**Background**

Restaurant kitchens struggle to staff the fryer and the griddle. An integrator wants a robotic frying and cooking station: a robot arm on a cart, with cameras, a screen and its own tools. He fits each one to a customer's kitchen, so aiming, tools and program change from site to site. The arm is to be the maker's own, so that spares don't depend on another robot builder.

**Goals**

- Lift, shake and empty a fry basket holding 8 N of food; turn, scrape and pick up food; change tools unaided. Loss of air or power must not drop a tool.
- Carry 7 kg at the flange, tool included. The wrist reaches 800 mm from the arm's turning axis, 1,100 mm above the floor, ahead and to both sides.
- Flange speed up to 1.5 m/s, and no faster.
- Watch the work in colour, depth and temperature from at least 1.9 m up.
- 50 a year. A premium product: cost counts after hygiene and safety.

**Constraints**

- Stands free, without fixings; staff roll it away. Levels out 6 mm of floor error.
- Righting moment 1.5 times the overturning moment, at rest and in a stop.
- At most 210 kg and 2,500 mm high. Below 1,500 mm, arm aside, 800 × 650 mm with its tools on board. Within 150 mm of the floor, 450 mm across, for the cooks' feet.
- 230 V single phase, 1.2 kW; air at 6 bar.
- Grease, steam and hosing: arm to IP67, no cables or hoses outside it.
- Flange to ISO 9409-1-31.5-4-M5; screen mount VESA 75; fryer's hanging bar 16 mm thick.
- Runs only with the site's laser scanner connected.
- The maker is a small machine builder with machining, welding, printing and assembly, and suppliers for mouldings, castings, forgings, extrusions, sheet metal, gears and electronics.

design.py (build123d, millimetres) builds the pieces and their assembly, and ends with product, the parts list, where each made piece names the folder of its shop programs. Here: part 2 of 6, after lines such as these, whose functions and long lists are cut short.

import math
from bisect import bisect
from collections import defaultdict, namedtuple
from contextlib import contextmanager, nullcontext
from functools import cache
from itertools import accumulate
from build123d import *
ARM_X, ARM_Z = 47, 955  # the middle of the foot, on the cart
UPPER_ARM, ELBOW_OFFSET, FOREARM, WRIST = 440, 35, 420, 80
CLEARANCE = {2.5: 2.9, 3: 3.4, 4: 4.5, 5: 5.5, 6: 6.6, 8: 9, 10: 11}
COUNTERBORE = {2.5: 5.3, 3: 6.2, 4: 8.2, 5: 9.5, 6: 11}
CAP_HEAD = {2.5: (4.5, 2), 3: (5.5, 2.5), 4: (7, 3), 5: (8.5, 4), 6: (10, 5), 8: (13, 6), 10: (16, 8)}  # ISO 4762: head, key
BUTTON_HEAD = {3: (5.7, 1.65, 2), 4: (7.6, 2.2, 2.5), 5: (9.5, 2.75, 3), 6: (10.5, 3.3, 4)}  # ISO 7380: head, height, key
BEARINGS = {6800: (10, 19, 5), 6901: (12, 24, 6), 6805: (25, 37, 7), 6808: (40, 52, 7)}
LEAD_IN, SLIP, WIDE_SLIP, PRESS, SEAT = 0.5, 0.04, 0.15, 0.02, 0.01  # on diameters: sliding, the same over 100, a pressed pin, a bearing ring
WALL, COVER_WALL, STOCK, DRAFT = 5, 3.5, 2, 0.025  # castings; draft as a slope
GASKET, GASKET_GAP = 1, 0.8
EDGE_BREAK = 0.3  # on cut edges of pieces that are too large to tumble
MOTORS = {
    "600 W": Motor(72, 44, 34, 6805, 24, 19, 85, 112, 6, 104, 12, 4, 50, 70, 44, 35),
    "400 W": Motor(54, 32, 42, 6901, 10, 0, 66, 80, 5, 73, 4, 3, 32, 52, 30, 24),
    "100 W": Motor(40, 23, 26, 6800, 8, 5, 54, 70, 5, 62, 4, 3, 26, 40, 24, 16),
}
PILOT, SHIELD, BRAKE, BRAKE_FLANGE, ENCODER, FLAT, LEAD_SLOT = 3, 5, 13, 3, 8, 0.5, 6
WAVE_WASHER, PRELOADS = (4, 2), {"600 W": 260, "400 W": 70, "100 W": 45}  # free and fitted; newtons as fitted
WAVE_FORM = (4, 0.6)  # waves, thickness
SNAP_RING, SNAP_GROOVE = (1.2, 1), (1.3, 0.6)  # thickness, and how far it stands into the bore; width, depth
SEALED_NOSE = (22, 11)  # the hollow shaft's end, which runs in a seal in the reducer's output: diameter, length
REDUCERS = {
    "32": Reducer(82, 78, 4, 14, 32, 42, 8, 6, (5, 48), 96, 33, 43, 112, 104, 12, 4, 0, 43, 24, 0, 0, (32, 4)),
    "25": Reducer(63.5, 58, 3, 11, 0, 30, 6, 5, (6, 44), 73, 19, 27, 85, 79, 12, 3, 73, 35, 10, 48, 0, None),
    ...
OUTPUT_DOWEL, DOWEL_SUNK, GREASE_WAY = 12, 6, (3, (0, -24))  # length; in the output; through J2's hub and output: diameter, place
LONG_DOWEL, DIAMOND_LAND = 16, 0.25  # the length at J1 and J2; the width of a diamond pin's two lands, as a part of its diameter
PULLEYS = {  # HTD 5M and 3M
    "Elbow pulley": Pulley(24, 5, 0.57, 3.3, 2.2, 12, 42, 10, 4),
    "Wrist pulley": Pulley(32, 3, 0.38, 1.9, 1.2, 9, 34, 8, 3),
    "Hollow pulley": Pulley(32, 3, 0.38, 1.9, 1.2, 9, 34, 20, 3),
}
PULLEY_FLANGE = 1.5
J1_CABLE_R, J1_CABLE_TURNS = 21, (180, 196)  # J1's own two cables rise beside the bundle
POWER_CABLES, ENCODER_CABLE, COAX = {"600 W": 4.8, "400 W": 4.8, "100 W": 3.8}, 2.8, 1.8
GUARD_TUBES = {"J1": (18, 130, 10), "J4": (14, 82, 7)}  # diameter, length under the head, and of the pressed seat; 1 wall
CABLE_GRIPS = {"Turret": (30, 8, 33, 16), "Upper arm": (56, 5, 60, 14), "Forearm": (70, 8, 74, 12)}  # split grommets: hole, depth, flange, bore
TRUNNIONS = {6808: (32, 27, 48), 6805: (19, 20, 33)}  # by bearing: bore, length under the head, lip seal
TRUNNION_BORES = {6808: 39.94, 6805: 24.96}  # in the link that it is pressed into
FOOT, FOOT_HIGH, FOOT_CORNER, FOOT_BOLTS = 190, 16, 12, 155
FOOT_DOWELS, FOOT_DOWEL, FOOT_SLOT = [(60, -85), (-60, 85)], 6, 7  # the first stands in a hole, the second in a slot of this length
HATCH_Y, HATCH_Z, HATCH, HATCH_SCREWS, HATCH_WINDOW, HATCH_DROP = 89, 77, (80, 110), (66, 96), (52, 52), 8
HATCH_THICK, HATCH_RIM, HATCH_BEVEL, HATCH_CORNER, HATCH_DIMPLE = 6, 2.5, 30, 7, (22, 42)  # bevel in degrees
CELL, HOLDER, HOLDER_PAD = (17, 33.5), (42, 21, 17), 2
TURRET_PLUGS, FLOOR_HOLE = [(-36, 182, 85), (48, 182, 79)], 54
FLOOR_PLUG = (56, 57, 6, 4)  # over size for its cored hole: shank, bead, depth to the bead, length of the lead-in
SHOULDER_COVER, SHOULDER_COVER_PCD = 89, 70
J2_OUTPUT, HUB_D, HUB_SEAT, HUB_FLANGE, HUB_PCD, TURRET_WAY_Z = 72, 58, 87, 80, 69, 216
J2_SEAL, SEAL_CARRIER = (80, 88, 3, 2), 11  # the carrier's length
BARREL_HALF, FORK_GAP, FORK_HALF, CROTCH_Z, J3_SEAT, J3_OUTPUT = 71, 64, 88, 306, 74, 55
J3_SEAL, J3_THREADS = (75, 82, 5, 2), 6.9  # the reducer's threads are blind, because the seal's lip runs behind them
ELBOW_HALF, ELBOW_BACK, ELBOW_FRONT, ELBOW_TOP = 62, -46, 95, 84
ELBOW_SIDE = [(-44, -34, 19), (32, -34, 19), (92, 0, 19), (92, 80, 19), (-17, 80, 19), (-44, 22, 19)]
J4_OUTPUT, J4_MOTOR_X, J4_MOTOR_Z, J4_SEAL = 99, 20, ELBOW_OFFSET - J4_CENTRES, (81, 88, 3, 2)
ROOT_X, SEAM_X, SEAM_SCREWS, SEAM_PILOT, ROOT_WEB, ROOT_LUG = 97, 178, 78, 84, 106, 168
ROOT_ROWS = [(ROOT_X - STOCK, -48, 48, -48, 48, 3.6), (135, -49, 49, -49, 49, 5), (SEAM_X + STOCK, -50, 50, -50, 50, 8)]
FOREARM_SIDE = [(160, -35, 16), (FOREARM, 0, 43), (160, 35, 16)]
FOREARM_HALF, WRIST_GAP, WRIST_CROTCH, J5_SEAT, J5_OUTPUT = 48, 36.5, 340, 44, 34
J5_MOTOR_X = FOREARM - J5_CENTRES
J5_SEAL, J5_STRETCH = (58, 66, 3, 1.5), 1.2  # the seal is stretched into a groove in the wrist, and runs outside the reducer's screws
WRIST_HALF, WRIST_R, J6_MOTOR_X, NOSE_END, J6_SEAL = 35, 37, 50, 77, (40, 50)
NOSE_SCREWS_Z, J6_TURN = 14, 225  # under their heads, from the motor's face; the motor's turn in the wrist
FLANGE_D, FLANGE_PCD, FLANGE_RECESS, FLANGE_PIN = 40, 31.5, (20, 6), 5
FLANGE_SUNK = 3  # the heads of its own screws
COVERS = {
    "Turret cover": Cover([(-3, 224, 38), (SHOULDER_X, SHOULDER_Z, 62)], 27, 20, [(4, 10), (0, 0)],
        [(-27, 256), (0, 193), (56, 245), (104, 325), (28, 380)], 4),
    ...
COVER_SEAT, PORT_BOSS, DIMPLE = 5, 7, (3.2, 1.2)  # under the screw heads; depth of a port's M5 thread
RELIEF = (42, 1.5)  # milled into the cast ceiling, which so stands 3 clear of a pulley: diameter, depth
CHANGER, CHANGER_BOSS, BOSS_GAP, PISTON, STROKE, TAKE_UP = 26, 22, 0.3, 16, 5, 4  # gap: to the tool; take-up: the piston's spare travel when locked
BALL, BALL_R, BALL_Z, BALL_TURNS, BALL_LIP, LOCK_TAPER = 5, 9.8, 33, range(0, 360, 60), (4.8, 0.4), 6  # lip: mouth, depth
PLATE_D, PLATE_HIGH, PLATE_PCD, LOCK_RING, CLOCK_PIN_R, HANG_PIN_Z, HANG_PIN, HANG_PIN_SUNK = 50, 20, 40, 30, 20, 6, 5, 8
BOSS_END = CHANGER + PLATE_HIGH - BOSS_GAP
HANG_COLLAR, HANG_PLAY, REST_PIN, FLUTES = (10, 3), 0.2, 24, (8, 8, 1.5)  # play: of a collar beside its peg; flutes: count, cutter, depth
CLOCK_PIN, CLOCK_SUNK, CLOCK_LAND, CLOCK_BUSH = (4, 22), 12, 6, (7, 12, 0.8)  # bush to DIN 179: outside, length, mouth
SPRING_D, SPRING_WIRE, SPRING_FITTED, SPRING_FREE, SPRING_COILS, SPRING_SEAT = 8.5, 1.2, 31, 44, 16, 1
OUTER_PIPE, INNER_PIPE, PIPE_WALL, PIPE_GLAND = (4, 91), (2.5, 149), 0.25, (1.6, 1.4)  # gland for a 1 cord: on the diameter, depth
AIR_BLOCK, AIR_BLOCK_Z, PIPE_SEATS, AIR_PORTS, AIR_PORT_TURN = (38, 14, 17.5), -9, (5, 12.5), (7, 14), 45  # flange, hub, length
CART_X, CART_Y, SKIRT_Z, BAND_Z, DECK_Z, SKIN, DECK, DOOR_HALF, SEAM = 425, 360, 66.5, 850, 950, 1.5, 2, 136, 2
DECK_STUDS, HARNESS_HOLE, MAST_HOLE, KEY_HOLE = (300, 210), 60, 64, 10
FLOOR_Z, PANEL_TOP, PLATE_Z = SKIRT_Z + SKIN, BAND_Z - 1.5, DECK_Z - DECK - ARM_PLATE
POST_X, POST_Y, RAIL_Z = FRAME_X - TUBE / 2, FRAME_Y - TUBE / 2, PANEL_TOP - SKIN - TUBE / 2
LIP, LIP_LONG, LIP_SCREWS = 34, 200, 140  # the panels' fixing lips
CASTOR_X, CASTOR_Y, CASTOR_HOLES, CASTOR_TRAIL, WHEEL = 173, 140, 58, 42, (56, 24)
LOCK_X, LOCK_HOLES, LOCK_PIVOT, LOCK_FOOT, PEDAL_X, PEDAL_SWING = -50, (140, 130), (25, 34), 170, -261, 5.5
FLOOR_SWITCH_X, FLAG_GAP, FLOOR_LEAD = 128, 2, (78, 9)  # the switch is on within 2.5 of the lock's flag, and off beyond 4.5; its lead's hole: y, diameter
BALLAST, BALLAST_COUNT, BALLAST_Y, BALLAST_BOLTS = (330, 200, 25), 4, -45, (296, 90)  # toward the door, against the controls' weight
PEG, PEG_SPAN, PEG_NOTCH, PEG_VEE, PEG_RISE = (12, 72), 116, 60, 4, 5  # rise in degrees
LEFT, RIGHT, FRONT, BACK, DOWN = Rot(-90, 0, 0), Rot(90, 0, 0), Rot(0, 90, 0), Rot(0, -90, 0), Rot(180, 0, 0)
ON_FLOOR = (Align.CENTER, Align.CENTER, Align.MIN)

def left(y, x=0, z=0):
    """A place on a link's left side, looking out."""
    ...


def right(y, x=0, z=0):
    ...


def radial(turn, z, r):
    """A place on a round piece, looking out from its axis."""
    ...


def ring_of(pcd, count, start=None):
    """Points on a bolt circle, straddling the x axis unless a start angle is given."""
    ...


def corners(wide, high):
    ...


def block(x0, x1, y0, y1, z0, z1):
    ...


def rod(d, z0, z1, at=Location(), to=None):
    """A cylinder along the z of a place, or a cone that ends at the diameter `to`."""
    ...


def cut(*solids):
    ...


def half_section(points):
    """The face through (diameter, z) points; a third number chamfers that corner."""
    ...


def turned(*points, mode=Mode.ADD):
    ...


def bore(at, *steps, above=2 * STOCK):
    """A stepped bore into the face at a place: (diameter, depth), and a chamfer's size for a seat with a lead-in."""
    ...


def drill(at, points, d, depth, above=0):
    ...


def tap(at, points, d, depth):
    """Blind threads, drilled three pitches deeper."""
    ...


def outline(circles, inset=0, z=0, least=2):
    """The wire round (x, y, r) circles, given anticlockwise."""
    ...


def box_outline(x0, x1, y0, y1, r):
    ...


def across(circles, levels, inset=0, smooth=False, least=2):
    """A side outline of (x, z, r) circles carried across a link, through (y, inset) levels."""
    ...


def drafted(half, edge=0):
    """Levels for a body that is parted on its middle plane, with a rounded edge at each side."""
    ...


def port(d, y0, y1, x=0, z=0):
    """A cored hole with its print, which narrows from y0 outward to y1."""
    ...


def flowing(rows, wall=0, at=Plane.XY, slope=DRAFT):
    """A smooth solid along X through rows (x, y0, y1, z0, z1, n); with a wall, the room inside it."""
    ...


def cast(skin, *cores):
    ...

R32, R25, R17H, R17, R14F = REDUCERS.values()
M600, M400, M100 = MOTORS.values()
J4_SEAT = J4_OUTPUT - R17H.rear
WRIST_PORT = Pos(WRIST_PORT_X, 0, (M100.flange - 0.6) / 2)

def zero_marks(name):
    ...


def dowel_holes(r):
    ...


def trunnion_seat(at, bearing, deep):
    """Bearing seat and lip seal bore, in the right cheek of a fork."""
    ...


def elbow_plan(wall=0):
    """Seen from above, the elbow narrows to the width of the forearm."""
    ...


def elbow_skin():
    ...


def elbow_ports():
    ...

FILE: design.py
@cache
def elbow_core():
    axis = Pos(0, 0, ELBOW_OFFSET) * FRONT
    with BuildPart() as core:
        add(across(ELBOW_SIDE, drafted(ELBOW_HALF - WALL, 9), WALL))
        add(block(ELBOW_BACK + WALL, ELBOW_FRONT - 7, -70, 70, -70, ELBOW_TOP - WALL), mode=Mode.INTERSECT)
        add(elbow_plan(WALL), mode=Mode.INTERSECT)
        cut(rod(R25.nose + 11, J3_OUTPUT - 8, 70, LEFT, R25.nose + 37), rod(54, ELBOW_HALF - 10, 70, RIGHT, 70))
        cut(block(J4_SEAT - 8, J4_SEAT + STOCK, -70, 70, -70, 100))
        cut(*[rod(14, ELBOW_TOP - 14, 100, Pos(x, y)) for x, y in COVERS["Elbow top cover"].screws])
        cut(*[rod(14, -ELBOW_BACK - 14, 70, BACK * Pos(z, y)) for z, y in COVERS["Elbow back cover"].screws])
        cut(block(J4_MOTOR_X - STOCK, J4_MOTOR_X + 6, -70, 70, -70, J4_MOTOR_Z + 33))
        add(elbow_ports())
        add(rod(R17H.boss - 4, J4_SEAT - 12, J4_SEAT + 5, axis))
    return core.part


def make_elbow():
    top, back = COVERS["Elbow top cover"], COVERS["Elbow back cover"]
    motor = Pos(J4_MOTOR_X, 0, J4_MOTOR_Z) * BACK
    with BuildPart() as elbow:
        cast(elbow_skin(), elbow_core())
        add(block(ELBOW_BACK, ELBOW_FRONT, -80, 80, -80, ELBOW_TOP), mode=Mode.INTERSECT)
        bore(left(ELBOW_HALF), (*J3_SEAL[1:3], LEAD_IN), (R25.output + SLIP, ELBOW_HALF - J3_OUTPUT, LEAD_IN))
        drill(left(J3_OUTPUT), ring_of(R25.out_pcd, R25.out_count), CLEARANCE[R25.out_screw], 8)
        drill(left(J3_OUTPUT), dowel_holes(R25), R25.dowel[0] - PRESS, 8)
        bore(right(ELBOW_HALF), (TRUNNION_BORES[6808], 10, LEAD_IN))
        bore(Pos(ELBOW_FRONT, 0, ELBOW_OFFSET) * FRONT, J4_SEAL[1:3], (R17H.flange + 1, ELBOW_FRONT - J4_SEAT),
            (R17H.boss + SLIP, ELBOW_FRONT - J4_SEAT + 8, LEAD_IN))
        drill(Pos(J4_SEAT, 0, ELBOW_OFFSET) * FRONT, ring_of(R17H.pcd, R17H.count), R17H.screw, 8)
        bore(motor * Pos(0, 0, STOCK), (M100.flange + 1, STOCK), (36, STOCK + 6))
        drill(motor, ring_of(M100.pcd, M100.count), M100.screw, 6)
        tap(Pos(0, 0, ELBOW_TOP), top.screws, top.thread, 7.5)
        tap(Pos(ELBOW_BACK, 0, 0) * BACK, back.screws, back.thread, 7.5)
        zero_marks("Elbow")
    return elbow.part


@cache
def forearm_root_skin():
    """Round at the elbow and square at the seam, with a groove down each corner for a screw."""
    with BuildPart() as skin:
        add(flowing(ROOT_ROWS, slope=0))
        for x, y in corners(SEAM_SCREWS, SEAM_SCREWS):
            cut(Solid.make_loft([outline([(x, y, r), (1.5 * x, 1.5 * y, r + 17)], z=z) for z, r in ((ROOT_X - 5, 8.5), (ROOT_LUG - 1, 6))]).moved(FRONT))
    return skin.part


def forearm_root_core():
    return rod(76, ROOT_WEB, SEAM_X + 5, FRONT, SEAM_PILOT - 3)


def make_forearm_root():
    with BuildPart() as root:
        cast(forearm_root_skin(), forearm_root_core())
        add(block(ROOT_X, SEAM_X, -60, 60, -60, 60), mode=Mode.INTERSECT)
        back = Pos(ROOT_X, 0, 0) * BACK
        bore(back, (R17H.output + SLIP, J4_OUTPUT - ROOT_X, LEAD_IN), (GUARD_TUBES["J4"][0] - PRESS, ROOT_WEB - ROOT_X))
        drill(back, ring_of(R17H.out_pcd, R17H.out_count), CLEARANCE[R17H.out_screw], ROOT_WEB - ROOT_X)
        bore(Pos(SEAM_X, 0, 0) * FRONT, (SEAM_PILOT + SLIP, 4, LEAD_IN))
        lugs = Pos(ROOT_LUG, 0, 0) * BACK
        drill(lugs, corners(SEAM_SCREWS, SEAM_SCREWS), CLEARANCE[5], SEAM_X - ROOT_LUG)
        drill(lugs, corners(SEAM_SCREWS, SEAM_SCREWS), COUNTERBORE[5], 0, above=2)
        zero_marks("Forearm root")
    return root.part


@cache
def forearm_skin():
    with BuildPart() as skin:
        add(across(FOREARM_SIDE, drafted(FOREARM_HALF + STOCK, 3)))
        add(across(box_outline(SEAM_X - 6, 500, -80, 80, 4), drafted(60)), mode=Mode.INTERSECT)
    return skin.part


def wrist_gap(grown=0):
    return across(box_outline(WRIST_CROTCH - grown, 490, -60, 60, 6), [(-WRIST_GAP - grown, 0), (WRIST_GAP + grown, 0)])


@cache
def forearm_ports():
    way = CABLE_GRIPS["Forearm"][0]
    back = Solid.revolve(half_section([(0, SEAM_X - 32), (way, SEAM_X - 30), (way, SEAM_X + 20), (0, SEAM_X + 20)]), 360, Axis.Z).moved(FRONT)
    return [back, port(M100.body - 3, 25, FOREARM_HALF + 22, J5_MOTOR_X), across(box_outline(204, 326, -28, 28, 16), [(-FOREARM_HALF - 22, 1), (-30, 0)])]


@cache
def forearm_core():
    with BuildPart() as core:
        add(across(FOREARM_SIDE, drafted(FOREARM_HALF - 6, 5), WALL))
        add(block(SEAM_X + 16, WRIST_CROTCH - WALL, -60, 60, -60, 60), mode=Mode.INTERSECT)
        cut(rod(74, J5_SEAT - 7, 50, left(0, J5_MOTOR_X), 90))
        cut(*[rod(9, FOREARM_HALF - 11, 50, side(0, x, z), 13) for x, z in COVERS["Forearm cover"].screws if z and x < WRIST_CROTCH for side in (left, right)])
        add(forearm_ports())
    return core.part


def make_forearm():
    cover = COVERS["Forearm cover"]
    with BuildPart() as forearm:
        cast(forearm_skin(), wrist_gap(), forearm_core())
        add(block(SEAM_X - 3, 500, -FOREARM_HALF, FOREARM_HALF, -60, 60), mode=Mode.INTERSECT)
        cut(rod(170, SEAM_X - 3, SEAM_X, FRONT).cut(rod(SEAM_PILOT, SEAM_X - 3, SEAM_X, FRONT)))
        tap(Pos(SEAM_X, 0, 0) * BACK, corners(SEAM_SCREWS, SEAM_SCREWS), 5, 11.5)
        bore(left(FOREARM_HALF, J5_MOTOR_X), (M100.flange + 2, FOREARM_HALF - J5_SEAT), (M100.body + 2, FOREARM_HALF - J5_SEAT + 7))
        drill(left(J5_SEAT, J5_MOTOR_X), ring_of(M100.pcd, M100.count), M100.screw, 7)
        seat = J5_OUTPUT + R17.front
        bore(left(FOREARM_HALF, FOREARM), (R17.flange + 1, FOREARM_HALF - seat), (R17.nose + SLIP, FOREARM_HALF - WRIST_GAP, 0.3))
        drill(left(seat, FOREARM), ring_of(R17.pcd, R17.count), R17.screw, seat - WRIST_GAP)
        trunnion_seat(right(FOREARM_HALF, FOREARM), 6805, FOREARM_HALF - WRIST_GAP)
        for side in (left, right):
            tap(side(FOREARM_HALF), cover.screws, cover.thread, 6)
        zero_marks("Forearm")
    return forearm.part


@cache
def wrist_skin():
    with BuildPart() as skin:
        add(Solid.revolve(half_section([(0, -WRIST_HALF), (2 * WRIST_R - 2, -WRIST_HALF, 2), (2 * WRIST_R, 0),
            (2 * WRIST_R - 2, WRIST_HALF, 2), (0, WRIST_HALF)]), 360, Axis.Z).moved(LEFT))
        end = J6_MOTOR_X - M100.thick + STOCK
        add(Solid.revolve(half_section([(0, 0), (M100.flange - 0.6, 0), (M100.flange - 0.6, end), (0, end + 1)]), 360, Axis.Z).moved(FRONT))
    return skin.part


@cache
def wrist_ports():
    return [Solid.revolve(half_section([(0, 0), (M100.body - 3, 0), (M100.body - 3, J6_MOTOR_X + 25), (0, J6_MOTOR_X + 26)]), 360, Axis.Z).moved(FRONT)]


@cache
def wrist_core():
    with BuildPart() as core:
        add(rod(2 * (WRIST_R - WALL), -WRIST_HALF + 7, WRIST_HALF - 7, LEFT))
        fillet(core.edges(), 4)
        add(wrist_ports())
    return core.part


def make_wrist():
    end = Pos(J6_MOTOR_X - M100.thick, 0, 0) * FRONT
    with BuildPart() as wrist:
        cast(wrist_skin(), wrist_core())
        cut(rod(90, 0, 10, end))
        bore(end, (M100.body + SLIP, 38, LEAD_IN))
        tap(end, ring_of(M100.pcd, M100.count, 0), M100.screw, 7)
        bore(right(WRIST_HALF), (TRUNNION_BORES[6805], WRIST_HALF + J5_OUTPUT - 3, LEAD_IN))
        bore(left(WRIST_HALF), (R17.output + SLIP, WRIST_HALF - J5_OUTPUT))
        cut(make_ring(J5_SEAL[0], *J5_SEAL[1:3]).moved(left(WRIST_HALF - J5_SEAL[2])))
        drill(WRIST_PORT, [(0, 0)], 5, 12, above=1)
        drill(left(J5_OUTPUT), ring_of(R17.out_pcd, R17.out_count), CLEARANCE[R17.out_screw], 4)
        drill(left(J5_OUTPUT), dowel_holes(R17), R17.dowel[0] + PRESS, 7)
        zero_marks("Wrist")
    return wrist.part


# ================================================================ Covers
def dome(cover, wall=0):
    wires = []
    for a in map(math.radians, (0, 17, 34, 51, 68, 85)):
        rise = math.sin(a) / math.sin(math.radians(85))
        z = -STOCK - wall / 4 + (cover.high + STOCK - wall * 3 / 4) * rise
        circles = [(x + dx * rise, y + dy * rise, r) for (x, y, r), (dx, dy) in zip(cover.outline, cover.lean or [(0, 0)] * 4)]
        wires.append(outline(circles, wall + 2 * DRAFT * z + (cover.edge - wall * 0.7) * (1 - math.cos(a)), z))
    return Solid.make_loft(wires)


def cover_core(cover, more=0):
    """`more` widens the room that it leaves for each screw's boss."""
    boss = 2 * cover.thread + 2 * more
    pads = [rod(boss + 3, cover.high - PORT_BOSS - more, cover.high, Pos(*p), boss + 10) for p in cover.ports]
    return dome(cover, COVER_WALL).cut(*pads, *[rod(boss + 4.5, -2 * STOCK, cover.high, Pos(*p), boss + 8) for p in cover.screws])


def scallops(cover):
    """The recess of a screw near the rim opens outward: (screw, a point beyond the rim)."""
    ways = [outline(cover.outline).closest_points(Vector(screw))[0] - Vector(screw) for screw in cover.screws]
    return [(screw, tuple(Vector(screw) + way.normalized() * 12)[:2]) for screw, way in zip(cover.screws, ways) if way.length < 10]


def make_cover(name):
    cover = COVERS[name]
    with BuildPart() as shell:
        cast(dome(cover), cover_core(cover))
        split(bisect_by=Plane.XY, keep=Keep.TOP)
        with BuildSketch(Plane.XY.offset(COVER_SEAT)):
            for ends in scallops(cover):
                add(Face(outline([(*p, COUNTERBORE[cover.thread] / 2) for p in ends])))
        extrude(amount=cover.high, mode=Mode.SUBTRACT)
        drill(Pos(0, 0, COVER_SEAT), cover.screws, COUNTERBORE[cover.thread], 0, above=cover.high)
        drill(Pos(0, 0, COVER_SEAT), cover.screws, CLEARANCE[cover.thread], COVER_SEAT)
        for p in cover.ports:
            drill(Pos(0, 0, cover.high), [p], 5, PORT_BOSS)
        for p in cover.dimples:
            drill(Pos(0, 0, cover.high), [p], *DIMPLE)
        for p in cover.reliefs:
            cut(rod(RELIEF[0], 0, cover.high - COVER_WALL + RELIEF[1], Pos(*p)))
    return shell.part


def make_gasket(name):
    cover = COVERS[name]
    with BuildPart() as gasket:
        with BuildSketch():
            add(Face(outline(cover.outline, 0.3)))
            add(Face(outline(cover.outline, 5)), mode=Mode.SUBTRACT)
            for screw in cover.screws:
                with Locations(screw):
                    Circle(max(cover.thread + 1.5, round(outline(cover.outline).distance_to(screw) - 2)))
                    Circle(CLEARANCE[cover.thread] / 2, mode=Mode.SUBTRACT)
        extrude(amount=GASKET)
    return gasket.part


# ================================================================ Drives
# A motor stands on its mounting face, z = 0, with its shaft toward +z; its leads lie on the +x side.
def front_wall(m):
    return BEARINGS[m.bearing][2] + 1


def motor_end(m):
    return -(front_wall(m) + m.stack + 2)


def snap_groove(m):
    """Behind the front bearing: diameter, from, to."""
    (_, outside, wide), (width, deep) = BEARINGS[m.bearing], SNAP_GROOVE
    return outside + 2 * deep, PILOT - 1 - wide - width, PILOT - 1 - wide


def lead_r(m):
    return (m.stator + m.body) / 4


def ears(m):
    return [(0, side * (m.encoder / 2 + 3.5)) for side in (1, -1)]


def flatted(d, z0, z1, play=0):
    """A shaft end with its flat, which looks toward +x."""
    return rod(d + 2 * play, z0, z1).cut(block(d / 2 - FLAT + play, d, -d, d, z0, z1))


def make_motor_housing(size):
    m = MOTORS[size]
    seat, end, room, wall = BEARINGS[m.bearing][1] - (PRESS if m is M600 else SEAT), motor_end(m), m.stator + SLIP, front_wall(m)
    with BuildPart() as housing:
        turned((seat - 3.5, PILOT), (m.pilot, PILOT, LEAD_IN), (m.pilot, 0), (m.flange, 0, LEAD_IN),
               (m.flange, -m.thick, LEAD_IN), (m.body, -m.thick), (m.body, end, LEAD_IN), (room, end, LEAD_IN),
               (room, -wall - 1), (m.stator - 4, -wall - 1), (m.stator - 4, -wall),
               (seat, -wall, LEAD_IN), (seat, PILOT - 1), (seat - 3.5, PILOT - 1))
        cut(rod(*snap_groove(m)))
        drill(Location(), ring_of(m.pcd, m.count), CLEARANCE[m.screw] + 0.6 * (m.screw == 3), m.thick)  # the small motors shift to tension a belt
        tap(Pos(0, 0, end) * DOWN, ring_of(2 * lead_r(m), 4), 3, 7)
        cut(block(m.stator / 2 - 2, m.body, -LEAD_SLOT / 2, LEAD_SLOT / 2, end, end + 6.5))
        if m is M100:
            tap(Location(), ring_of(R14F.pcd, R14F.count), R14F.screw, 6)
    return housing.part


def shield_lip(m):
    """The bore behind the rear bearing, which centres the brake."""
    return BEARINGS[m.bearing][1] - 3.5


def make_end_shield(size):
    m = MOTORS[size]
    seat, wide = BEARINGS[m.bearing][1] + SEAT, BEARINGS[m.bearing][2]
    top, hub = wide + WAVE_WASHER[1] + 0.5 - SHIELD, min(BEARINGS[m.bearing][1] + 5, m.gap - 1)
    with BuildPart() as shield:
        turned((shield_lip(m), -SHIELD), (m.body, -SHIELD, LEAD_IN), (m.body, 0), (m.stator, 0), (m.stator, 1, 0.3),
               (hub, 1), (hub, top), (seat, top, LEAD_IN), (seat, 1 - SHIELD), (shield_lip(m), 1 - SHIELD))
        drill(Location(), ring_of(2 * lead_r(m), 4) + [(lead_r(m), 0)], CLEARANCE[3], SHIELD)
    return shield.part


def make_wave_washer(size):
    m, (waves, thick) = MOTORS[size], WAVE_FORM
    inner, outer, rise = shield_lip(m) / 2, BEARINGS[m.bearing][1] / 2 - 0.15, WAVE_WASHER[1] + 0.2 - thick
    with BuildPart() as spring:
        for k in range(8 * waves - 1):
            with BuildSketch(Plane.XZ.rotated((0, 0, 45 * k / waves))):
                with Locations((inner, rise * (1 + math.sin(k * math.pi / 4)) / 2)):
                    Rectangle(outer - inner, thick, align=Align.MIN)
        loft()
    return spring.part


def make_snap_ring(size):
    """It has no lugs, and so clears the shaft's shoulder."""
    m = MOTORS[size]
    (groove, _, _), (thick, proud) = snap_groove(m), SNAP_RING
    with BuildPart() as ring:
        add(make_ring(BEARINGS[m.bearing][1] - 2 * proud, groove, thick))
        cut(block(0, groove, -groove / 8, groove / 8, 0, thick))
    return ring.part


def shaft_stations(m):
    """Its rear end, and the two shoulders that the bearings stand against."""
    wide = BEARINGS[m.bearing][2]
    return motor_end(m) - SHIELD - BRAKE - ENCODER, motor_end(m) + 1 - SHIELD + WAVE_WASHER[1] + wide, PILOT - 1 - wide


def nose_flat(m):
    """From and to. It begins beyond the reducer's lip seal."""
    return (PILOT + 5, m.nose - SEALED_NOSE[1]) if m is M600 else (PILOT + (4 if m is M100 else 1), m.nose)


def make_motor_shaft(size):
    m = MOTORS[size]
    journal, (tail, rear, front), back = BEARINGS[m.bearing][0], shaft_stations(m), motor_end(m) - SHIELD
    tip, flat_end = SEALED_NOSE[0] if m is M600 else m.end, nose_flat(m)[1]
    with BuildPart() as shaft:
        turned((m.hollow, tail), (m.end, tail, 0.3), (m.end, back), (journal + SEAT, back, 0.3),
               (journal + SEAT, rear), (journal + 3, rear, 0.3), (journal + 3, front, 0.3),
               (journal + SEAT, front), (journal + SEAT, PILOT, 0.3), (m.end, PILOT),
               *[(m.end, flat_end, 0.3), (tip, flat_end)] * (m is M600), (tip, m.nose, 0.3), (m.hollow, m.nose))
        cut(*[block(m.end / 2 - FLAT, m.end, -m.end, m.end, z0, z1) for z0, z1 in (nose_flat(m), (tail, back - 0.5))])
    return shaft.part


def make_stator(size):
    m = MOTORS[size]
    end = motor_end(m) + 1
    with BuildPart() as stator:
        turned((m.gap, end), (m.stator, end, 0.3), (m.stator, end + m.stack, 0.3), (m.gap, end + m.stack))
        add(block(m.stator / 2 - 2, m.body / 2 - 1, 0.2 - LEAD_SLOT / 2, LEAD_SLOT / 2 - 0.2, end + 1, end + 5))
    return stator.part


def make_rotor(size):
    m = MOTORS[size]
    with BuildPart() as rotor:
        with BuildSketch(Plane.XY.offset(motor_end(m) + 6)):
            Circle((m.gap - 1) / 2)
            Circle((BEARINGS[m.bearing][0] + 3 + SLIP) / 2, mode=Mode.SUBTRACT)
        extrude(amount=m.stack - 8)
    return rotor.part


def make_brake(size):
    """Its spigot centres it in the end shield, and its recess centres the encoder."""
    m = MOTORS[size]
    spigot, recess = shield_lip(m) - SLIP, m.encoder + SLIP
    with BuildPart() as brake:
        turned((m.end + 5, 0.9), (spigot, 0.9, 0.3), (spigot, 0), (m.body, 0), (m.body, -BRAKE_FLANGE), (m.brake, -BRAKE_FLANGE), (m.brake, -BRAKE),
               (recess, -BRAKE, 0.3), (recess, 1 - BRAKE), (m.end + 5, 1 - BRAKE), (m.end + 5, -7), (m.brake - 6, -7), (m.brake - 6, -3), (m.end + 5, -3))
        drill(Location(), ring_of(2 * lead_r(m), 4) + [(lead_r(m), 0)], CLEARANCE[3], BRAKE_FLANGE)
        drill(Pos(0, 0, -BRAKE) * DOWN, ears(m), 2.5, 5)
    return brake.part


def make_brake_disc(size):
    m = MOTORS[size]
    with BuildPart() as disc:
        add([rod(m.end + 4, -11.5, -1), rod(m.brake - 7, -6.9, -3.1)])
        cut(flatted(m.end, -BRAKE, 0, 0.01))
    return disc.part


def make_encoder(size):
    m = MOTORS[size]
    with BuildPart() as encoder:
        add([rod(m.encoder, -ENCODER, 0.9), block(-3, 3, -m.encoder / 2 - 6, m.encoder / 2 + 6, -2, 0)])
        cut(rod(m.end + 4, -ENCODER, 1), rod(m.encoder - 4, -5, -3))
        drill(Location(), ears(m), CLEARANCE[2.5], 2)
    return encoder.part


def make_code_disc(size):
    m = MOTORS[size]
    with BuildPart() as disc:
        add([rod(m.end + 3.6, -7.5, -0.5), rod(m.encoder - 5, -4.8, -3.2)])
        cut(flatted(m.end, -ENCODER, 0, 0.01))
    return disc.part


def make_motor_plug(size):
    m = MOTORS[size]
    with BuildPart() as plug:
        add(block(m.encoder / 2 + 3, m.body / 2 - 1.5, -7, 7, -ENCODER, 0))
        cut(block(m.encoder / 2 + 3, m.encoder / 2 + 5, 5, 7, -ENCODER, -2))
    return plug.part


def make_bearing_ring(number, outer):
    inside, outside, wide = BEARINGS[number]
    race, z0, z1 = inside + 0.32 * (outside - inside), wide / 2 - 0.5, wide / 2 + 0.5
    with BuildPart() as ring:
        if outer:
            turned((race + 0.5, 0), (outside, 0, 0.3), (outside, wide, 0.3), (race + 0.5, wide), (race + 0.5, z1), (race - 0.8, z1), (race - 0.8, z0), (race + 0.5, z0))
        else:
            turned((inside, 0), (race, 0), (race, z0 - 0.05), (race - 1, z0 - 0.05), (race - 1, z1 + 0.05), (race, z1 + 0.05), (race, wide), (inside, wide))
    return ring.part


def make_ring(inside, outside, wide):
    with BuildPart() as ring:
        with BuildSketch():
            Circle(outside / 2)
            Circle(inside / 2, mode=Mode.SUBTRACT)
        extrude(amount=wide)
    return ring.part


def make_lip_seal(shaft, outside, wide=4):
    with BuildPart() as seal:
        turned((shaft + 2, 0), (outside, 0), (outside, wide), (outside - 2, wide), (outside - 2, 1.2),
               (shaft + 3.6, 1.2), (shaft + 2.4, wide - 0.4), (shaft - 0.2, wide - 0.4), (shaft - 0.2, wide - 1.4))
    return seal.part


def make_face_seal(inside, outside, deep, gap):
    """Its lip stands 0.8 higher than the link that runs on it allows; that link's face is machined."""
    high = deep + gap + 0.8
    with BuildPart() as seal:
        turned((inside, 0), (outside, 0), (outside, deep - 1), (inside + 3, deep - 1), (outside - 0.6, high - 0.6), (outside - 1.8, high), (inside, deep - 1))
    return seal.part


# A reducer stands on its output face, z = 0, and lies toward -z.
def cup_end(r):
    return PILOT + 1 + (r.seal[1] if r.seal else 0) - r.back


def cup_top(r):
    """A cup that is wider than the output joins it by a diaphragm."""
    return (1.5 if r.cup > r.output else 0) - r.plate


def make_reducer_housing(size):
    r = REDUCERS[size]
    bore_d, race, end, top = r.output + 0.1, r.proud + 1, cup_end(r) - 0.2, cup_top(r) + math.copysign(0.2, r.cup - r.output)
    if r.boss:
        rear = [(r.boss, -r.rear), (r.boss, -r.back, LEAD_IN), (r.shaft + 0.1, -r.back), (r.shaft + 0.1, end)]
    else:
        pilot, floor, (seal, wide) = (M600 if r is R32 else M100).pilot + SLIP, PILOT + 0.2 - r.rear, r.seal
        rear = [(pilot, -r.rear), (pilot, floor), (seal, floor), (seal, floor + wide), (r.shaft + 2, floor + wide), (r.shaft + 2, end)]
    with BuildPart() as housing:
        turned((bore_d, -r.proud), (r.nose, -r.proud, 0.3), (r.nose, -r.front), (r.flange, -r.front, 0.3), (r.flange, -r.rear, 0.3),
               *rear, (r.cup + 0.2, end), (r.cup + 0.2, top), (bore_d, top),
               (bore_d, -race - 2.05), (bore_d + 2, -race - 2.05), (bore_d + 2, -race + 0.05), (bore_d, -race + 0.05))
        drill(Pos(0, 0, -r.front), ring_of(r.pcd, r.count), CLEARANCE[r.screw], r.rear - r.front)
    return housing.part


def output_holes(r):
    return ring_of(r.out_pcd, r.out_count)


def make_flexspline(size):
    """With the inner ring of the crossed roller bearing, as the unit's output."""
    r = REDUCERS[size]
    race = r.proud + 1
    with BuildPart() as output:
        turned((r.bore, 0), (r.output, 0, 0.3), (r.output, -race), (r.output + 2, -race), (r.output + 2, -race - 2), (r.output, -race - 2),
               (r.output, cup_top(r)), (r.cup, cup_top(r)), (r.cup, cup_end(r)), (r.cup - 1.6, cup_end(r)), (r.cup - 1.6, -r.plate), (r.bore, -r.plate))
        drill(Location(), output_holes(r), r.out_screw, r.plate - 1)
        if r.dowel:
            drill(Location(), dowel_holes(r), r.dowel[0] + PRESS, DOWEL_SUNK + 0.5)
        if r is R32:
            drill(Location(), [GREASE_WAY[1]], GREASE_WAY[0], r.plate)
    return output.part


def make_wave_generator(size):
    r = REDUCERS[size]
    top = cup_end(r) + 15 if r is R32 else min(cup_end(r) + 9, -r.plate - 0.5)
    with BuildPart() as cam:
        add(rod(r.cup - 1.8, cup_end(r), top))
        if r.boss:
            add([rod(r.shaft, -r.back - 0.5, cup_end(r)), flatted(r.shaft, -r.tip, -r.back - 0.5)])
        else:
            cut(flatted(r.shaft, -r.back, 0, 0.02))
        if r.hollow:
            cut(rod(r.hollow, -r.tip, 0))
    return cam.part


def pulley_d(p):
    return p.teeth * p.pitch / math.pi - 2 * p.line


def make_pulley(name):
    p = PULLEYS[name]
    d = pulley_d(p)
    with BuildPart() as pulley:
        turned((p.bore + PRESS, 0, 0.3), (p.rim, 0), (p.rim, PULLEY_FLANGE), (d, PULLEY_FLANGE), (d, p.width), (p.bore + PRESS, p.width, 0.3))
        with BuildSketch(Plane.XY.offset(PULLEY_FLANGE)):
            with PolarLocations(d / 2 - p.depth + p.groove / 2 + 2, p.teeth, 180 / p.teeth):
                SlotCenterToCenter(4, p.groove)
        extrude(amount=p.width, mode=Mode.SUBTRACT)
        drill(Pos(d / 2, 0, (p.width + 1) / 2) * FRONT, [(0, 0)], p.screw, (d - p.bore) / 2 + 2, above=1)
    return pulley.part


def make_belt(pulley, centres):
    p = PULLEYS[pulley]
    with BuildPart() as belt:
        with BuildSketch(), Locations((centres / 2, 0)):
            SlotCenterToCenter(centres, pulley_d(p) + 2.6)
            SlotCenterToCenter(centres, pulley_d(p), mode=Mode.SUBTRACT)
        extrude(amount=(p.width - 3) / 2, both=True)
    return belt.part


def make_trunnion(bearing):
    """Takes its bearing on the bench, and is then pressed into the inner link; the harness runs through it. An internal puller takes it out by its free inner end."""
    hollow, long, _ = TRUNNIONS[bearing]
    d = BEARINGS[bearing][0]
    with BuildPart() as trunnion:
        turned((hollow, 2, 0.8), (d + 3.6, 2, 0.3), (d + 3.6, 0), (d + SEAT, 0), (d + SEAT, -long, LEAD_IN), (hollow, -long, 0.8))
    return trunnion.part


def make_guard_tube(axis):
    """Keeps the harness off the hollow shaft. It is pressed in up to its head, which sets it square and in line."""
    d, long, seat = GUARD_TUBES[axis]
    with BuildPart() as tube:
        turned((d - 2, 1.5), (d + 4, 1.5, LEAD_IN), (d + 4, 0), (d + PRESS, 0), (d + PRESS, -seat), (d - 0.2, -seat - LEAD_IN), (d - 0.2, -long), (d - 2, -long))
    return tube.part


def make_shoulder_hub():
    """Ties the J2 output to the turret's left cheek. Grease from the cover's port passes through it."""
    long = HUB_SEAT - J2_OUTPUT
    with BuildPart() as hub:
        turned((0, -4), (HUB_D - 4, -4), (HUB_D - 4, 7, LEAD_IN), (HUB_FLANGE, 7, LEAD_IN), (HUB_FLANGE, 0), (HUB_D, 0),
               (HUB_D, -long, LEAD_IN), (R32.bore - SLIP, -long), (R32.bore - SLIP, -long - 4, LEAD_IN), (0, -long - 4))
        drill(Pos(0, 0, -4), ring_of(R32.out_pcd, R32.out_count), CLEARANCE[R32.out_screw], long - 4)
        drill(Pos(0, 0, -4), dowel_holes(R32), R32.dowel[0] - PRESS, long - 4)
        drill(Pos(0, 0, -4), [GREASE_WAY[1]], CLEARANCE[GREASE_WAY[0]], long - 4)
        drill(Pos(0, 0, 7), ring_of(HUB_PCD, 8), CLEARANCE[5], 7)
        drill(Pos(0, 0, 7), ring_of(SHOULDER_COVER_PCD, 4), 4, 7)
    return hub.part


def make_seal_carrier():
    """Shuts the barrel's mouth round J2's reducer, on whose nose it stands, and holds the seal that runs on the turret's cheek."""
    _, seat, deep, _ = J2_SEAL
    with BuildPart() as carrier_ring:
        turned((seat, 0, LEAD_IN), (M600.flange, 0, LEAD_IN), (M600.flange, -SEAL_CARRIER, LEAD_IN),
               (R32.nose + SLIP, -SEAL_CARRIER, LEAD_IN), (R32.nose + SLIP, -deep), (seat, -deep))
    return carrier_ring.part


def make_shoulder_cover():
    with BuildPart() as cover:
        turned((0, 0), (SHOULDER_COVER, 0, 0.8), (SHOULDER_COVER, -3), (HUB_FLANGE + 0.6, -3), (HUB_FLANGE + 0.6, -8, LEAD_IN), (0, -8))
        drill(Location(), ring_of(SHOULDER_COVER_PCD, 4), COUNTERBORE[4], 4.5)
        drill(Location(), ring_of(SHOULDER_COVER_PCD, 4), CLEARANCE[4], 8)
        drill(Location(), [(0, -26)], 8, 8)
    return cover.part


def make_shoulder_gasket():
    return make_ring(HUB_FLANGE + 1, SHOULDER_COVER, GASKET)

def make_hatch():
    with BuildPart() as hatch:
        with BuildSketch():
            RectangleRounded(*HATCH, HATCH_CORNER)
        extrude(amount=HATCH_RIM)
        extrude(hatch.faces().sort_by(Axis.Z)[-1], HATCH_THICK - HATCH_RIM, taper=90 - HATCH_BEVEL)
        drill(Pos(0, 0, HATCH_RIM), corners(*HATCH_SCREWS), COUNTERBORE[4], 0, above=HATCH_THICK)
        drill(Pos(0, 0, HATCH_RIM), corners(*HATCH_SCREWS), CLEARANCE[4], HATCH_RIM)
        drill(Pos(0, 0, HATCH_THICK), [HATCH_DIMPLE], *DIMPLE)
    return hatch.part


def make_hatch_gasket():
    with BuildPart() as gasket:
        with BuildSketch():
            RectangleRounded(*HATCH, HATCH_CORNER)
            with Locations(*corners(*HATCH_SCREWS)):
                Circle(CLEARANCE[4] / 2, mode=Mode.SUBTRACT)
            RectangleRounded(56, 86, 9, mode=Mode.SUBTRACT)
        extrude(amount=GASKET)
    return gasket.part


def make_floor_plug():
    """Its shank seals in the turret's floor, and its bead springs out underneath."""
    shank, bead, deep, lead = FLOOR_PLUG
    with BuildPart() as plug:
        turned((0, 1.5), (FLOOR_HOLE + 6, 1.5, 1), (FLOOR_HOLE + 6, 0), (shank, 0), (shank, -deep), (bead, -deep),
               (FLOOR_HOLE - 2, -deep - lead), (FLOOR_HOLE - 5, -deep - lead), (FLOOR_HOLE - 5, -1), (0, -1))
    return plug.part


def make_block(wide, high, deep):
    with BuildPart() as body:
        Box(wide, high, deep, align=ON_FLOOR)
        fillet(body.edges().filter_by(Axis.Z), min(wide, high) / 8)
    return body.part


CELL_AT = Pos(0, 0, 2 + CELL[0] / 2) * FRONT


def make_cell_holder():
    with BuildPart() as holder:
        add(make_block(*HOLDER))
        cut(rod(CELL[0], -CELL[1] / 2 - 1, CELL[1] / 2 + 1, CELL_AT), block(-CELL[1] / 2 - 1, CELL[1] / 2 + 1, -8, 8, 2 + CELL[0] / 2, HOLDER[2]),
            rod(4, -HOLDER[0], HOLDER[0], CELL_AT))
    return holder.part


def make_cell_contact():
    with BuildPart() as contact:
        turned((0, 0), (9, 0), (9, 1), (4, 1), (4, (HOLDER[0] - CELL[1]) / 2), (0, (HOLDER[0] - CELL[1]) / 2))
    return contact.part


def make_nose_cap():
    long = NOSE_END - J6_MOTOR_X
    with BuildPart() as cap:
        turned((R14F.flange + 0.1, 0, LEAD_IN), (M100.flange, 0, LEAD_IN), (M100.flange, long, LEAD_IN),
               (J6_SEAL[1], long, LEAD_IN), (J6_SEAL[1], NOSE_SCREWS_Z - 3), (R14F.flange + 0.1, NOSE_SCREWS_Z - 3))
        drill(Pos(0, 0, long), ring_of(M100.pcd, M100.count), COUNTERBORE[3], long - NOSE_SCREWS_Z)
        drill(Pos(0, 0, long), ring_of(M100.pcd, M100.count), CLEARANCE[3], long)
        zero_marks("Nose cap")
    return cap.part


def pipe_gland(pipe, far, mouth):
    """The corners of a hole for an air pipe, which opens into the seat of its O-ring."""
    d, (wider, deep) = pipe[0], PIPE_GLAND
    floor = mouth + math.copysign(deep, far - mouth)
    return [(d + 0.2, far), (d + 0.2, floor), (d + wider, floor), (d + wider, mouth)]


def make_tool_flange():
    """To ISO 9409-1-31.5-4-M5; z = 0 is its face. Its eight screws hold 37 N m by friction, and its two dowels 60 more."""
    thick, (recess, deep) = WRIST - J6_MOTOR_X - R14F.rear, FLANGE_RECESS
    with BuildPart() as flange:
        turned((recess + PRESS, 0, LEAD_IN), (FLANGE_D - PRESS, 0, LEAD_IN), (FLANGE_D - PRESS, -thick - 1.5), (R14F.output + 1, -thick - 1.5),
               (R14F.output + SLIP, -thick - 1), (R14F.output + SLIP, -thick), *pipe_gland(OUTER_PIPE, -thick, -deep), (recess + PRESS, -deep))
        drill(Location(), ring_of(FLANGE_PCD, 4), 5, thick + 1.5)
        drill(Location(), [(FLANGE_PCD / 2, 0)], FLANGE_PIN + PRESS, 6)
        drill(Location(), output_holes(R14F), COUNTERBORE[R14F.out_screw], FLANGE_SUNK)
        drill(Location(), output_holes(R14F), CLEARANCE[R14F.out_screw], thick)
        drill(Location(), dowel_holes(R14F), R14F.dowel[0] - PRESS, thick)
    return flange.part


# ================================================================ Tool changer
# Two pipes, one inside the other, stand still in J6's hollow shaft while the flange turns on their O-rings.
# The outer one brings 6 bar behind the piston; the inner one takes the tool's air through to the boss.
# Once the lock is free, a puff of the tool's air parts the tool from the changer.
# The piston's taper and the ring's cone are ground. The taper takes up 0.4 of slack and wear, and 0.3 of tightness.
# Every tool seals on the boss only when it is drawn home, so the switch on the tool's air tells that it is locked.
BORE_END = BOSS_END - 3
PISTON_D, PISTON_FRONT, PISTON_BACK, PISTON_WAIST = PISTON - 0.06, BORE_END - STROKE, TAKE_UP - FLANGE_RECESS[1], 11.6
PISTON_HEAD = BALL_Z - 2.5  # where its taper begins
PISTON_DISH, BALL_HOLE = (12, 2), BALL + 0.1  # the dish lets the air behind a piston that lies on the flange
POCKET_END = BORE_END - SPRING_FITTED - 2 * SPRING_SEAT
PISTON_RING, SPIGOT_RING = (3, 5, PISTON_D - 2.4), (-2.8, -1.5, 18.4)  # grooves: from, to, root


def make_air_block():
    """Stands behind J6's encoder, with z = 0 toward it. Each pipe is glued into a seat, with a port just beyond."""
    (flange, hub, long), (outer, inner), (d, small) = AIR_BLOCK, PIPE_SEATS, (OUTER_PIPE[0], INNER_PIPE[0])
    with BuildPart() as air:
        turned((d + 0.05, 0), (flange, 0, LEAD_IN), (flange, -3, LEAD_IN), (hub, -3), (hub, -long, LEAD_IN), (0, -long),
               (0, 2 - long), (small - 0.4, 2 - long), (small - 0.4, -inner), (small + 0.05, -inner),
               (small + 0.05, -outer - 3.5), (d - 0.4, -outer - 3.5), (d - 0.4, -outer), (d + 0.05, -outer))
        drill(Location(), ears(M100), CLEARANCE[2.5], 3)
        for z in AIR_PORTS:
            drill(radial(AIR_PORT_TURN, -z, hub / 2), [(0, 0)], 2.5, hub / 2)
            drill(radial(AIR_PORT_TURN, -z, hub / 2), [(0, 0)], 3, 4.5)
    return air.part


def make_hose_barb():
    with BuildPart() as barb:
        turned((1.2, -3.5), (3, -3.5, 0.3), (3, 0), (5, 0), (5, 2.5), (1.8, 2.5), (1.8, 6), (1.2, 6))
    return barb.part


def make_changer_body(staked=True):
    """The mouths of the ball holes are staked, so that the balls stay in when no tool is on; the lips lie beyond the piston's take-up."""
    spigot, (z0, z1, root), (mouth, lip) = FLANGE_RECESS[0] - PRESS, SPIGOT_RING, BALL_LIP
    with BuildPart() as body:
        turned((PISTON, -4, 0.4), (spigot, -4, 0.4), (spigot, z0), (root, z0), (root, z1), (spigot, z1), (spigot, 0), (68, 0, LEAD_IN),
               (74, 16), (68, CHANGER, 1), (CHANGER_BOSS, CHANGER), (CHANGER_BOSS, BOSS_END, 2),
               *pipe_gland(INNER_PIPE, BOSS_END, BORE_END), (PISTON, BORE_END))
        drill(Pos(0, 0, CHANGER), ring_of(FLANGE_PCD, 4), 9, CHANGER - 12)
        drill(Pos(0, 0, CHANGER), ring_of(FLANGE_PCD, 4), CLEARANCE[5], CHANGER)
        drill(DOWN, [(FLANGE_PCD / 2, 0)], FLANGE_PIN - PRESS, 5)
        drill(Pos(0, 0, CHANGER), [(0, CLOCK_PIN_R)], CLOCK_PIN[0] - PRESS, CLOCK_SUNK)
        for at in (radial(turn, BALL_Z - (BALL_HOLE - BALL) / 2, CHANGER_BOSS / 2) for turn in BALL_TURNS):  # a locked ball bears on its hole's far wall
            cut(rod(BALL_HOLE, -5, -lip, at), rod(BALL_HOLE, -lip, 0, at, mouth if staked else None))
        zero_marks("Changer body")
    return body.part


def taper_at(z):
    """The diameter of the piston's head."""
    slope = math.radians(LOCK_TAPER)
    return 2 * (BALL_R - BALL / 2 / math.cos(slope) + (z - BALL_Z) * math.tan(slope))


def make_piston():
    """Its head is a self-locking taper, which the spring wedges under the balls before its back can reach the flange; its waist lets them in."""
    d, (z0, z1, root), (dish, sunk) = PISTON_D, PISTON_RING, PISTON_DISH
    with BuildPart() as piston:
        turned((dish, PISTON_BACK), (d, PISTON_BACK, 0.8), (d, z0), (root, z0), (root, z1),
               (d, z1), (d, BALL_Z - 11), (PISTON_WAIST, BALL_Z - 8.8), (PISTON_WAIST, BALL_Z - 3.8),
               (taper_at(PISTON_HEAD), PISTON_HEAD), (taper_at(PISTON_FRONT), PISTON_FRONT, 0.3), (SPRING_D + 0.5, PISTON_FRONT), (SPRING_D + 0.5, POCKET_END),
               *pipe_gland(INNER_PIPE, PISTON_BACK + sunk, POCKET_END)[::-1], (dish, PISTON_BACK + sunk))
    return piston.part


def make_clocking_pin():
    """A diamond pin: it bears only across the changer's radius, and its nose is tapered."""
    d, long = CLOCK_PIN
    with BuildPart() as pin:
        turned((0, 0), (d, 0, 0.4), (d, CLOCK_SUNK), (d - SLIP, CLOCK_SUNK), (d - SLIP, CLOCK_SUNK + CLOCK_LAND), (d / 2, long), (0, long))
        with BuildSketch(Plane.XY.offset(CLOCK_SUNK)):
            Circle(d)
            Polygon((0.8 * d, 0), (0, 0.42 * d), (-0.8 * d, 0), (0, -0.42 * d), align=None, mode=Mode.SUBTRACT)
        extrude(amount=long, mode=Mode.SUBTRACT)
    return pin.part


def make_clocking_bush():
    """At J6's peak torque the pin bears on it with 120 MPa, and it on the tool plate with 40."""
    d, (outside, long, mouth) = CLOCK_PIN[0] + PRESS, CLOCK_BUSH
    with BuildPart() as bush:
        turned((d, 0, mouth), (outside, 0), (outside, long, 0.4), (d, long))
    return bush.part


def make_spring_seat():
    """Also holds the inner pipe's O-ring in its seat."""
    return make_ring(INNER_PIPE[0] + 0.3, SPRING_D, SPRING_SEAT)


FLUTE_AT = ring_of(PLATE_D + FLUTES[1] - 2 * FLUTES[2], FLUTES[0])
PIN_SEATS = [radial(turn, HANG_PIN_Z, PLATE_D / 2) for turn in (0, 180, 270)]  # two hanging pins and the rest pin


def make_tool_plate():
    """z = 0 meets the changer, and the tool is screwed to the far face. Flutes leave a rib at each screw and pin."""
    with BuildPart() as plate:
        turned((CHANGER_BOSS + 0.4, 0, 1), (PLATE_D, 0, 1), (PLATE_D, PLATE_HIGH, LEAD_IN),
               (LOCK_RING, PLATE_HIGH, LEAD_IN), (LOCK_RING, 2), (CHANGER_BOSS + 0.4, 2))
        drill(Pos(0, 0, PLATE_HIGH), FLUTE_AT, FLUTES[1], PLATE_HIGH)
        tap(Pos(0, 0, PLATE_HIGH), ring_of(PLATE_PCD, 4), 4, 9)
        drill(Pos(0, CLOCK_PIN_R) * DOWN, [(0, 0)], CLOCK_BUSH[0] - PRESS, CLOCK_BUSH[1])
        for seat in PIN_SEATS:
            drill(seat, [(0, 0)], HANG_PIN - PRESS, HANG_PIN_SUNK)
    return plate.part


def make_hanging_pin():
    """Its collar drops just outside the round peg, which leads it in and keeps the tool from sliding."""
    (collar, thick), long = HANG_COLLAR, (PEG_SPAN + PEG[0] - PLATE_D) / 2 + HANG_PLAY + HANG_PIN_SUNK
    with BuildPart() as pin:
        turned((0, 0), (HANG_PIN + SEAT, 0, 0.4), (HANG_PIN + SEAT, long), (collar, long, LEAD_IN), (collar, long + thick, LEAD_IN), (0, long + thick))
    return pin.part


def lock_cone():
    """Its small and its large end, as (diameter, z)."""
    inside = CHANGER_BOSS + 0.1
    z = BALL_Z - CHANGER - BALL / 2 * math.sqrt(2) + inside / 2 - BALL_R
    return (inside, z), (inside + 3.6, z + 1.8)


def make_lock_ring():
    """The balls bear on its cone, and draw the tool plate home. It is shut in between the plate's lip and the tool."""
    (small, large), outside, end = lock_cone(), LOCK_RING + 0.05, PLATE_HIGH - 0.2
    with BuildPart() as ring:
        turned((small[0], 2, 0.3), (outside, 2, LEAD_IN), (outside, end), (large[0], end), large, small)
    return ring.part


# ================================================================ Fasteners
@cache
def make_screw(standard, d, long):
    with BuildPart() as screw:
        tip = min(0.12 * d, 0.6)
        if standard == "ISO4762":
            (head, key), high = CAP_HEAD[d], d
            turned((0, -long), (d, -long, tip), (d, 0), (head, 0), (head, high, d / 12), (0, high))
        elif standard == "ISO7380":
            head, high, key = BUTTON_HEAD[d]
            turned((0, -long), (d, -long, tip), (d, 0), (head, 0), (head, 0.15 * high), (0.9 * head, 0.4 * high),
                   (0.7 * head, 0.75 * high), (0.42 * head, high), (0, high))
        elif standard == "ISO4026":
            high, key = 0, d / 2
            turned((0, -long), (d, -long, tip), (d, 0), (0, 0))
        else:
            high, key = 2.4, 2
            turned((0, -long), (0.6, -long), (d, 2.3 - long), (d, 0), (5.5, 0), (5.5, 1.4), (3.6, high), (0, high))
        with BuildSketch(Plane.XY.offset(high)):
            RegularPolygon(key / 2, 6, major_radius=False)
        extrude(amount=-0.55 * (high or min(d, long)), mode=Mode.SUBTRACT)
    return screw.part


NUTS = {4: (7, 4.2), 5: (8, 5.1)}  # all-metal lock nuts, ISO 7042: across flats, height


def make_nut(d):
    with BuildPart() as nut:
        with BuildSketch():
            RegularPolygon(NUTS[d][0] / 2, 6, major_radius=False)
            Circle(d / 2, mode=Mode.SUBTRACT)
        extrude(amount=NUTS[d][1])
    return nut.part


def make_stud(long, flange=6.5):
    """An M5 weld stud, standing on its flange."""
    with BuildPart() as stud:
        turned((0, 0), (flange, 0), (flange, 1), (5, 1), (5, long, 0.6), (0, long))
    return stud.part


def make_lug(d=5, thick=0.8, barrel=4.6):
    with BuildPart() as lug:
        add([rod(2 * d, 0, thick), block(0, 1.8 * d, -d / 2, d / 2, 0, thick), rod(barrel, 1.6 * d, 3 * d, Pos(0, 0, barrel / 2) * FRONT)])
        cut(rod(d + 0.3, 0, thick))
    return lug.part


def make_clinch_nut():
    with BuildPart() as nut:
        turned((5, -0.9), (6.4, -0.9), (6.4, 0), (8.7, 0), (8.7, 2), (5, 2))
    return nut.part


def make_grommet(hole, deep, flange, *holes):
    """A rubber plug with its flange on z = 0, and (point, diameter) holes for what it grips."""
    neck = hole + max(0.3, round(0.025 * hole, 1))  # squeezed by 2.5 % at least
    with BuildPart() as plug:
        turned((0, 1.5), (flange, 1.5, 0.8), (flange, 0), (neck, 0), (neck, -deep, 0.5), (0, -deep))
        for point, d in holes:
            drill(Location(), [point], d, deep, above=2)
    return plug.part


def make_cable_grip(link):
    hole, deep, flange, bundle_d = CABLE_GRIPS[link]
    return make_grommet(hole, deep, flange, ((0, 0), bundle_d))


def make_harness_grommet():
    own = [(ring_of(2 * J1_CABLE_R, 1, turn)[0], d) for turn, d in zip(J1_CABLE_TURNS, (POWER_CABLES["600 W"], ENCODER_CABLE))]
    return make_grommet(HARNESS_HOLE, ARM_Z - PLATE_Z, 68, ((0, 0), 16), *own)


def make_blanking_plug(hole, wall, flange):
    """Its neck is squeezed by a tenth, and its barb springs out behind the wall."""
    neck = 1.12 * hole
    with BuildPart() as plug:
        turned((0, 1.5), (flange, 1.5, 0.8), (flange, 0), (neck, 0), (neck, -wall - 0.1), (hole + 1.5, -wall - 0.1), (hole - 1, -wall - 2), (0, -wall - 2))
    return plug.part


def make_ball(d):
    with BuildPart() as ball:
        Sphere(d / 2)
    return ball.part


def make_o_ring(inside, cord):
    with BuildPart() as ring:
        Torus((inside + cord) / 2, cord / 2)
    return ring.part


def make_dowel(d, long):
    with BuildPart() as dowel:
        turned((0, 0), (d, 0, 0.4), (d, long, 0.4), (0, long))
    return dowel.part


def make_diamond_pin(d, long):
    """Its head, from z = 0, is relieved on both sides, and bears only along y."""
    land = DIAMOND_LAND * d / 2
    side = [(land, -d), (land, -0.48 * d), (0.36 * d, 0), (land, 0.48 * d), (land, d)]
    with BuildPart() as pin:
        turned((0, 0), (d - PRESS, 0, 0.4), (d - PRESS, DOWEL_SUNK), (d, DOWEL_SUNK), (d, long, 0.4), (0, long))
        with BuildSketch():
            Circle(d)
            Polygon(*side, *[(-x, -y) for x, y in side], align=None, mode=Mode.SUBTRACT)
        extrude(amount=DOWEL_SUNK, mode=Mode.SUBTRACT)
    return pin.part


# ================================================================ Sheet metal
def fold(at, long, thick, angle, leg, radius=None, wider=0):
    """A bend and its leg on a sheet's edge. `at` is on the underside of the edge's middle, x pointing out; gives the leg's end."""
    pivot = (radius or thick) + thick if angle > 0 else -(radius or thick)
    edge = lambda half: Face(Wire.make_polygon([(0, -half, 0), (0, half, 0), (0, half, thick), (0, -half, thick)]))
    start = at * Pos(0, 0, pivot) * Rot(0, -angle, 0) * Pos(0, 0, -pivot)
    add(Solid.revolve(edge(long / 2), abs(angle), Axis((0, 0, pivot), (0, -angle, 0))).moved(at))
    if leg:
        add(Solid.extrude(edge(long / 2 + wider), (leg, 0, 0)).moved(start))
    return start * Pos(leg, 0, 0)


def deburred(sheet, thick):
    """Both sides of each cut are broken, but for the bends' reliefs."""
    with BuildPart() as broken:
        add(sheet)
        cuts = [face for face in broken.faces() if 2 * face.area / sum(edge.length for edge in face.edges()) < thick]
        chamfer([edge for face in cuts for edge in face.edges() if edge.length > 3 * thick], EDGE_BREAK)
    return broken.part


def edge_at(turn, out):
    return Rot(0, 0, turn) * Pos(out, 0, 0)


def plate(wide, high, thick, *holes, corner=3):
    """A flat blank about its middle, with (points, diameter) holes."""
    with BuildPart() as blank:
        with BuildSketch():
            RectangleRounded(wide, high, corner)
            for points, d in holes:
                with Locations(*points):
                    Circle(d / 2, mode=Mode.SUBTRACT)
        extrude(amount=thick)
    return blank.part


# ================================================================ Cabinet
PANEL_HIGH, PANEL_MID = PANEL_TOP - SKIRT_Z, (PANEL_TOP + SKIRT_Z) / 2
LIP_IN = CART_X / 2 - POST_X
LIP_HOLES = [(sx * POST_X, sy * LIP_SCREWS / 2) for sx in (1, -1) for sy in (1, -1)] + [(sx * LIP_SCREWS / 2, POST_Y) for sx in (1, -1)]
CASTORS = corners(2 * CASTOR_X, 2 * CASTOR_Y)
CASTOR_SCREWS = [(x + dx, y + dy) for x, y in CASTORS for dx, dy in corners(CASTOR_HOLES, CASTOR_HOLES)]
LOCK_SCREWS = [(LOCK_X + x, y) for x, y in corners(*LOCK_HOLES)]
BALLAST_SCREWS = [(x, BALLAST_Y + y) for x, y in corners(*BALLAST_BOLTS)]
FLOOR_SWITCH_AT = Pos(FLOOR_SWITCH_X, 0, FLOOR_Z) * Rot(0, 0, 90) * DOWN
ARM_BOLTS = [(ARM_X + x, y) for x, y in corners(FOOT_BOLTS, FOOT_BOLTS)]
ARM_DOWELS = [(ARM_X + x, y) for x, y in FOOT_DOWELS]
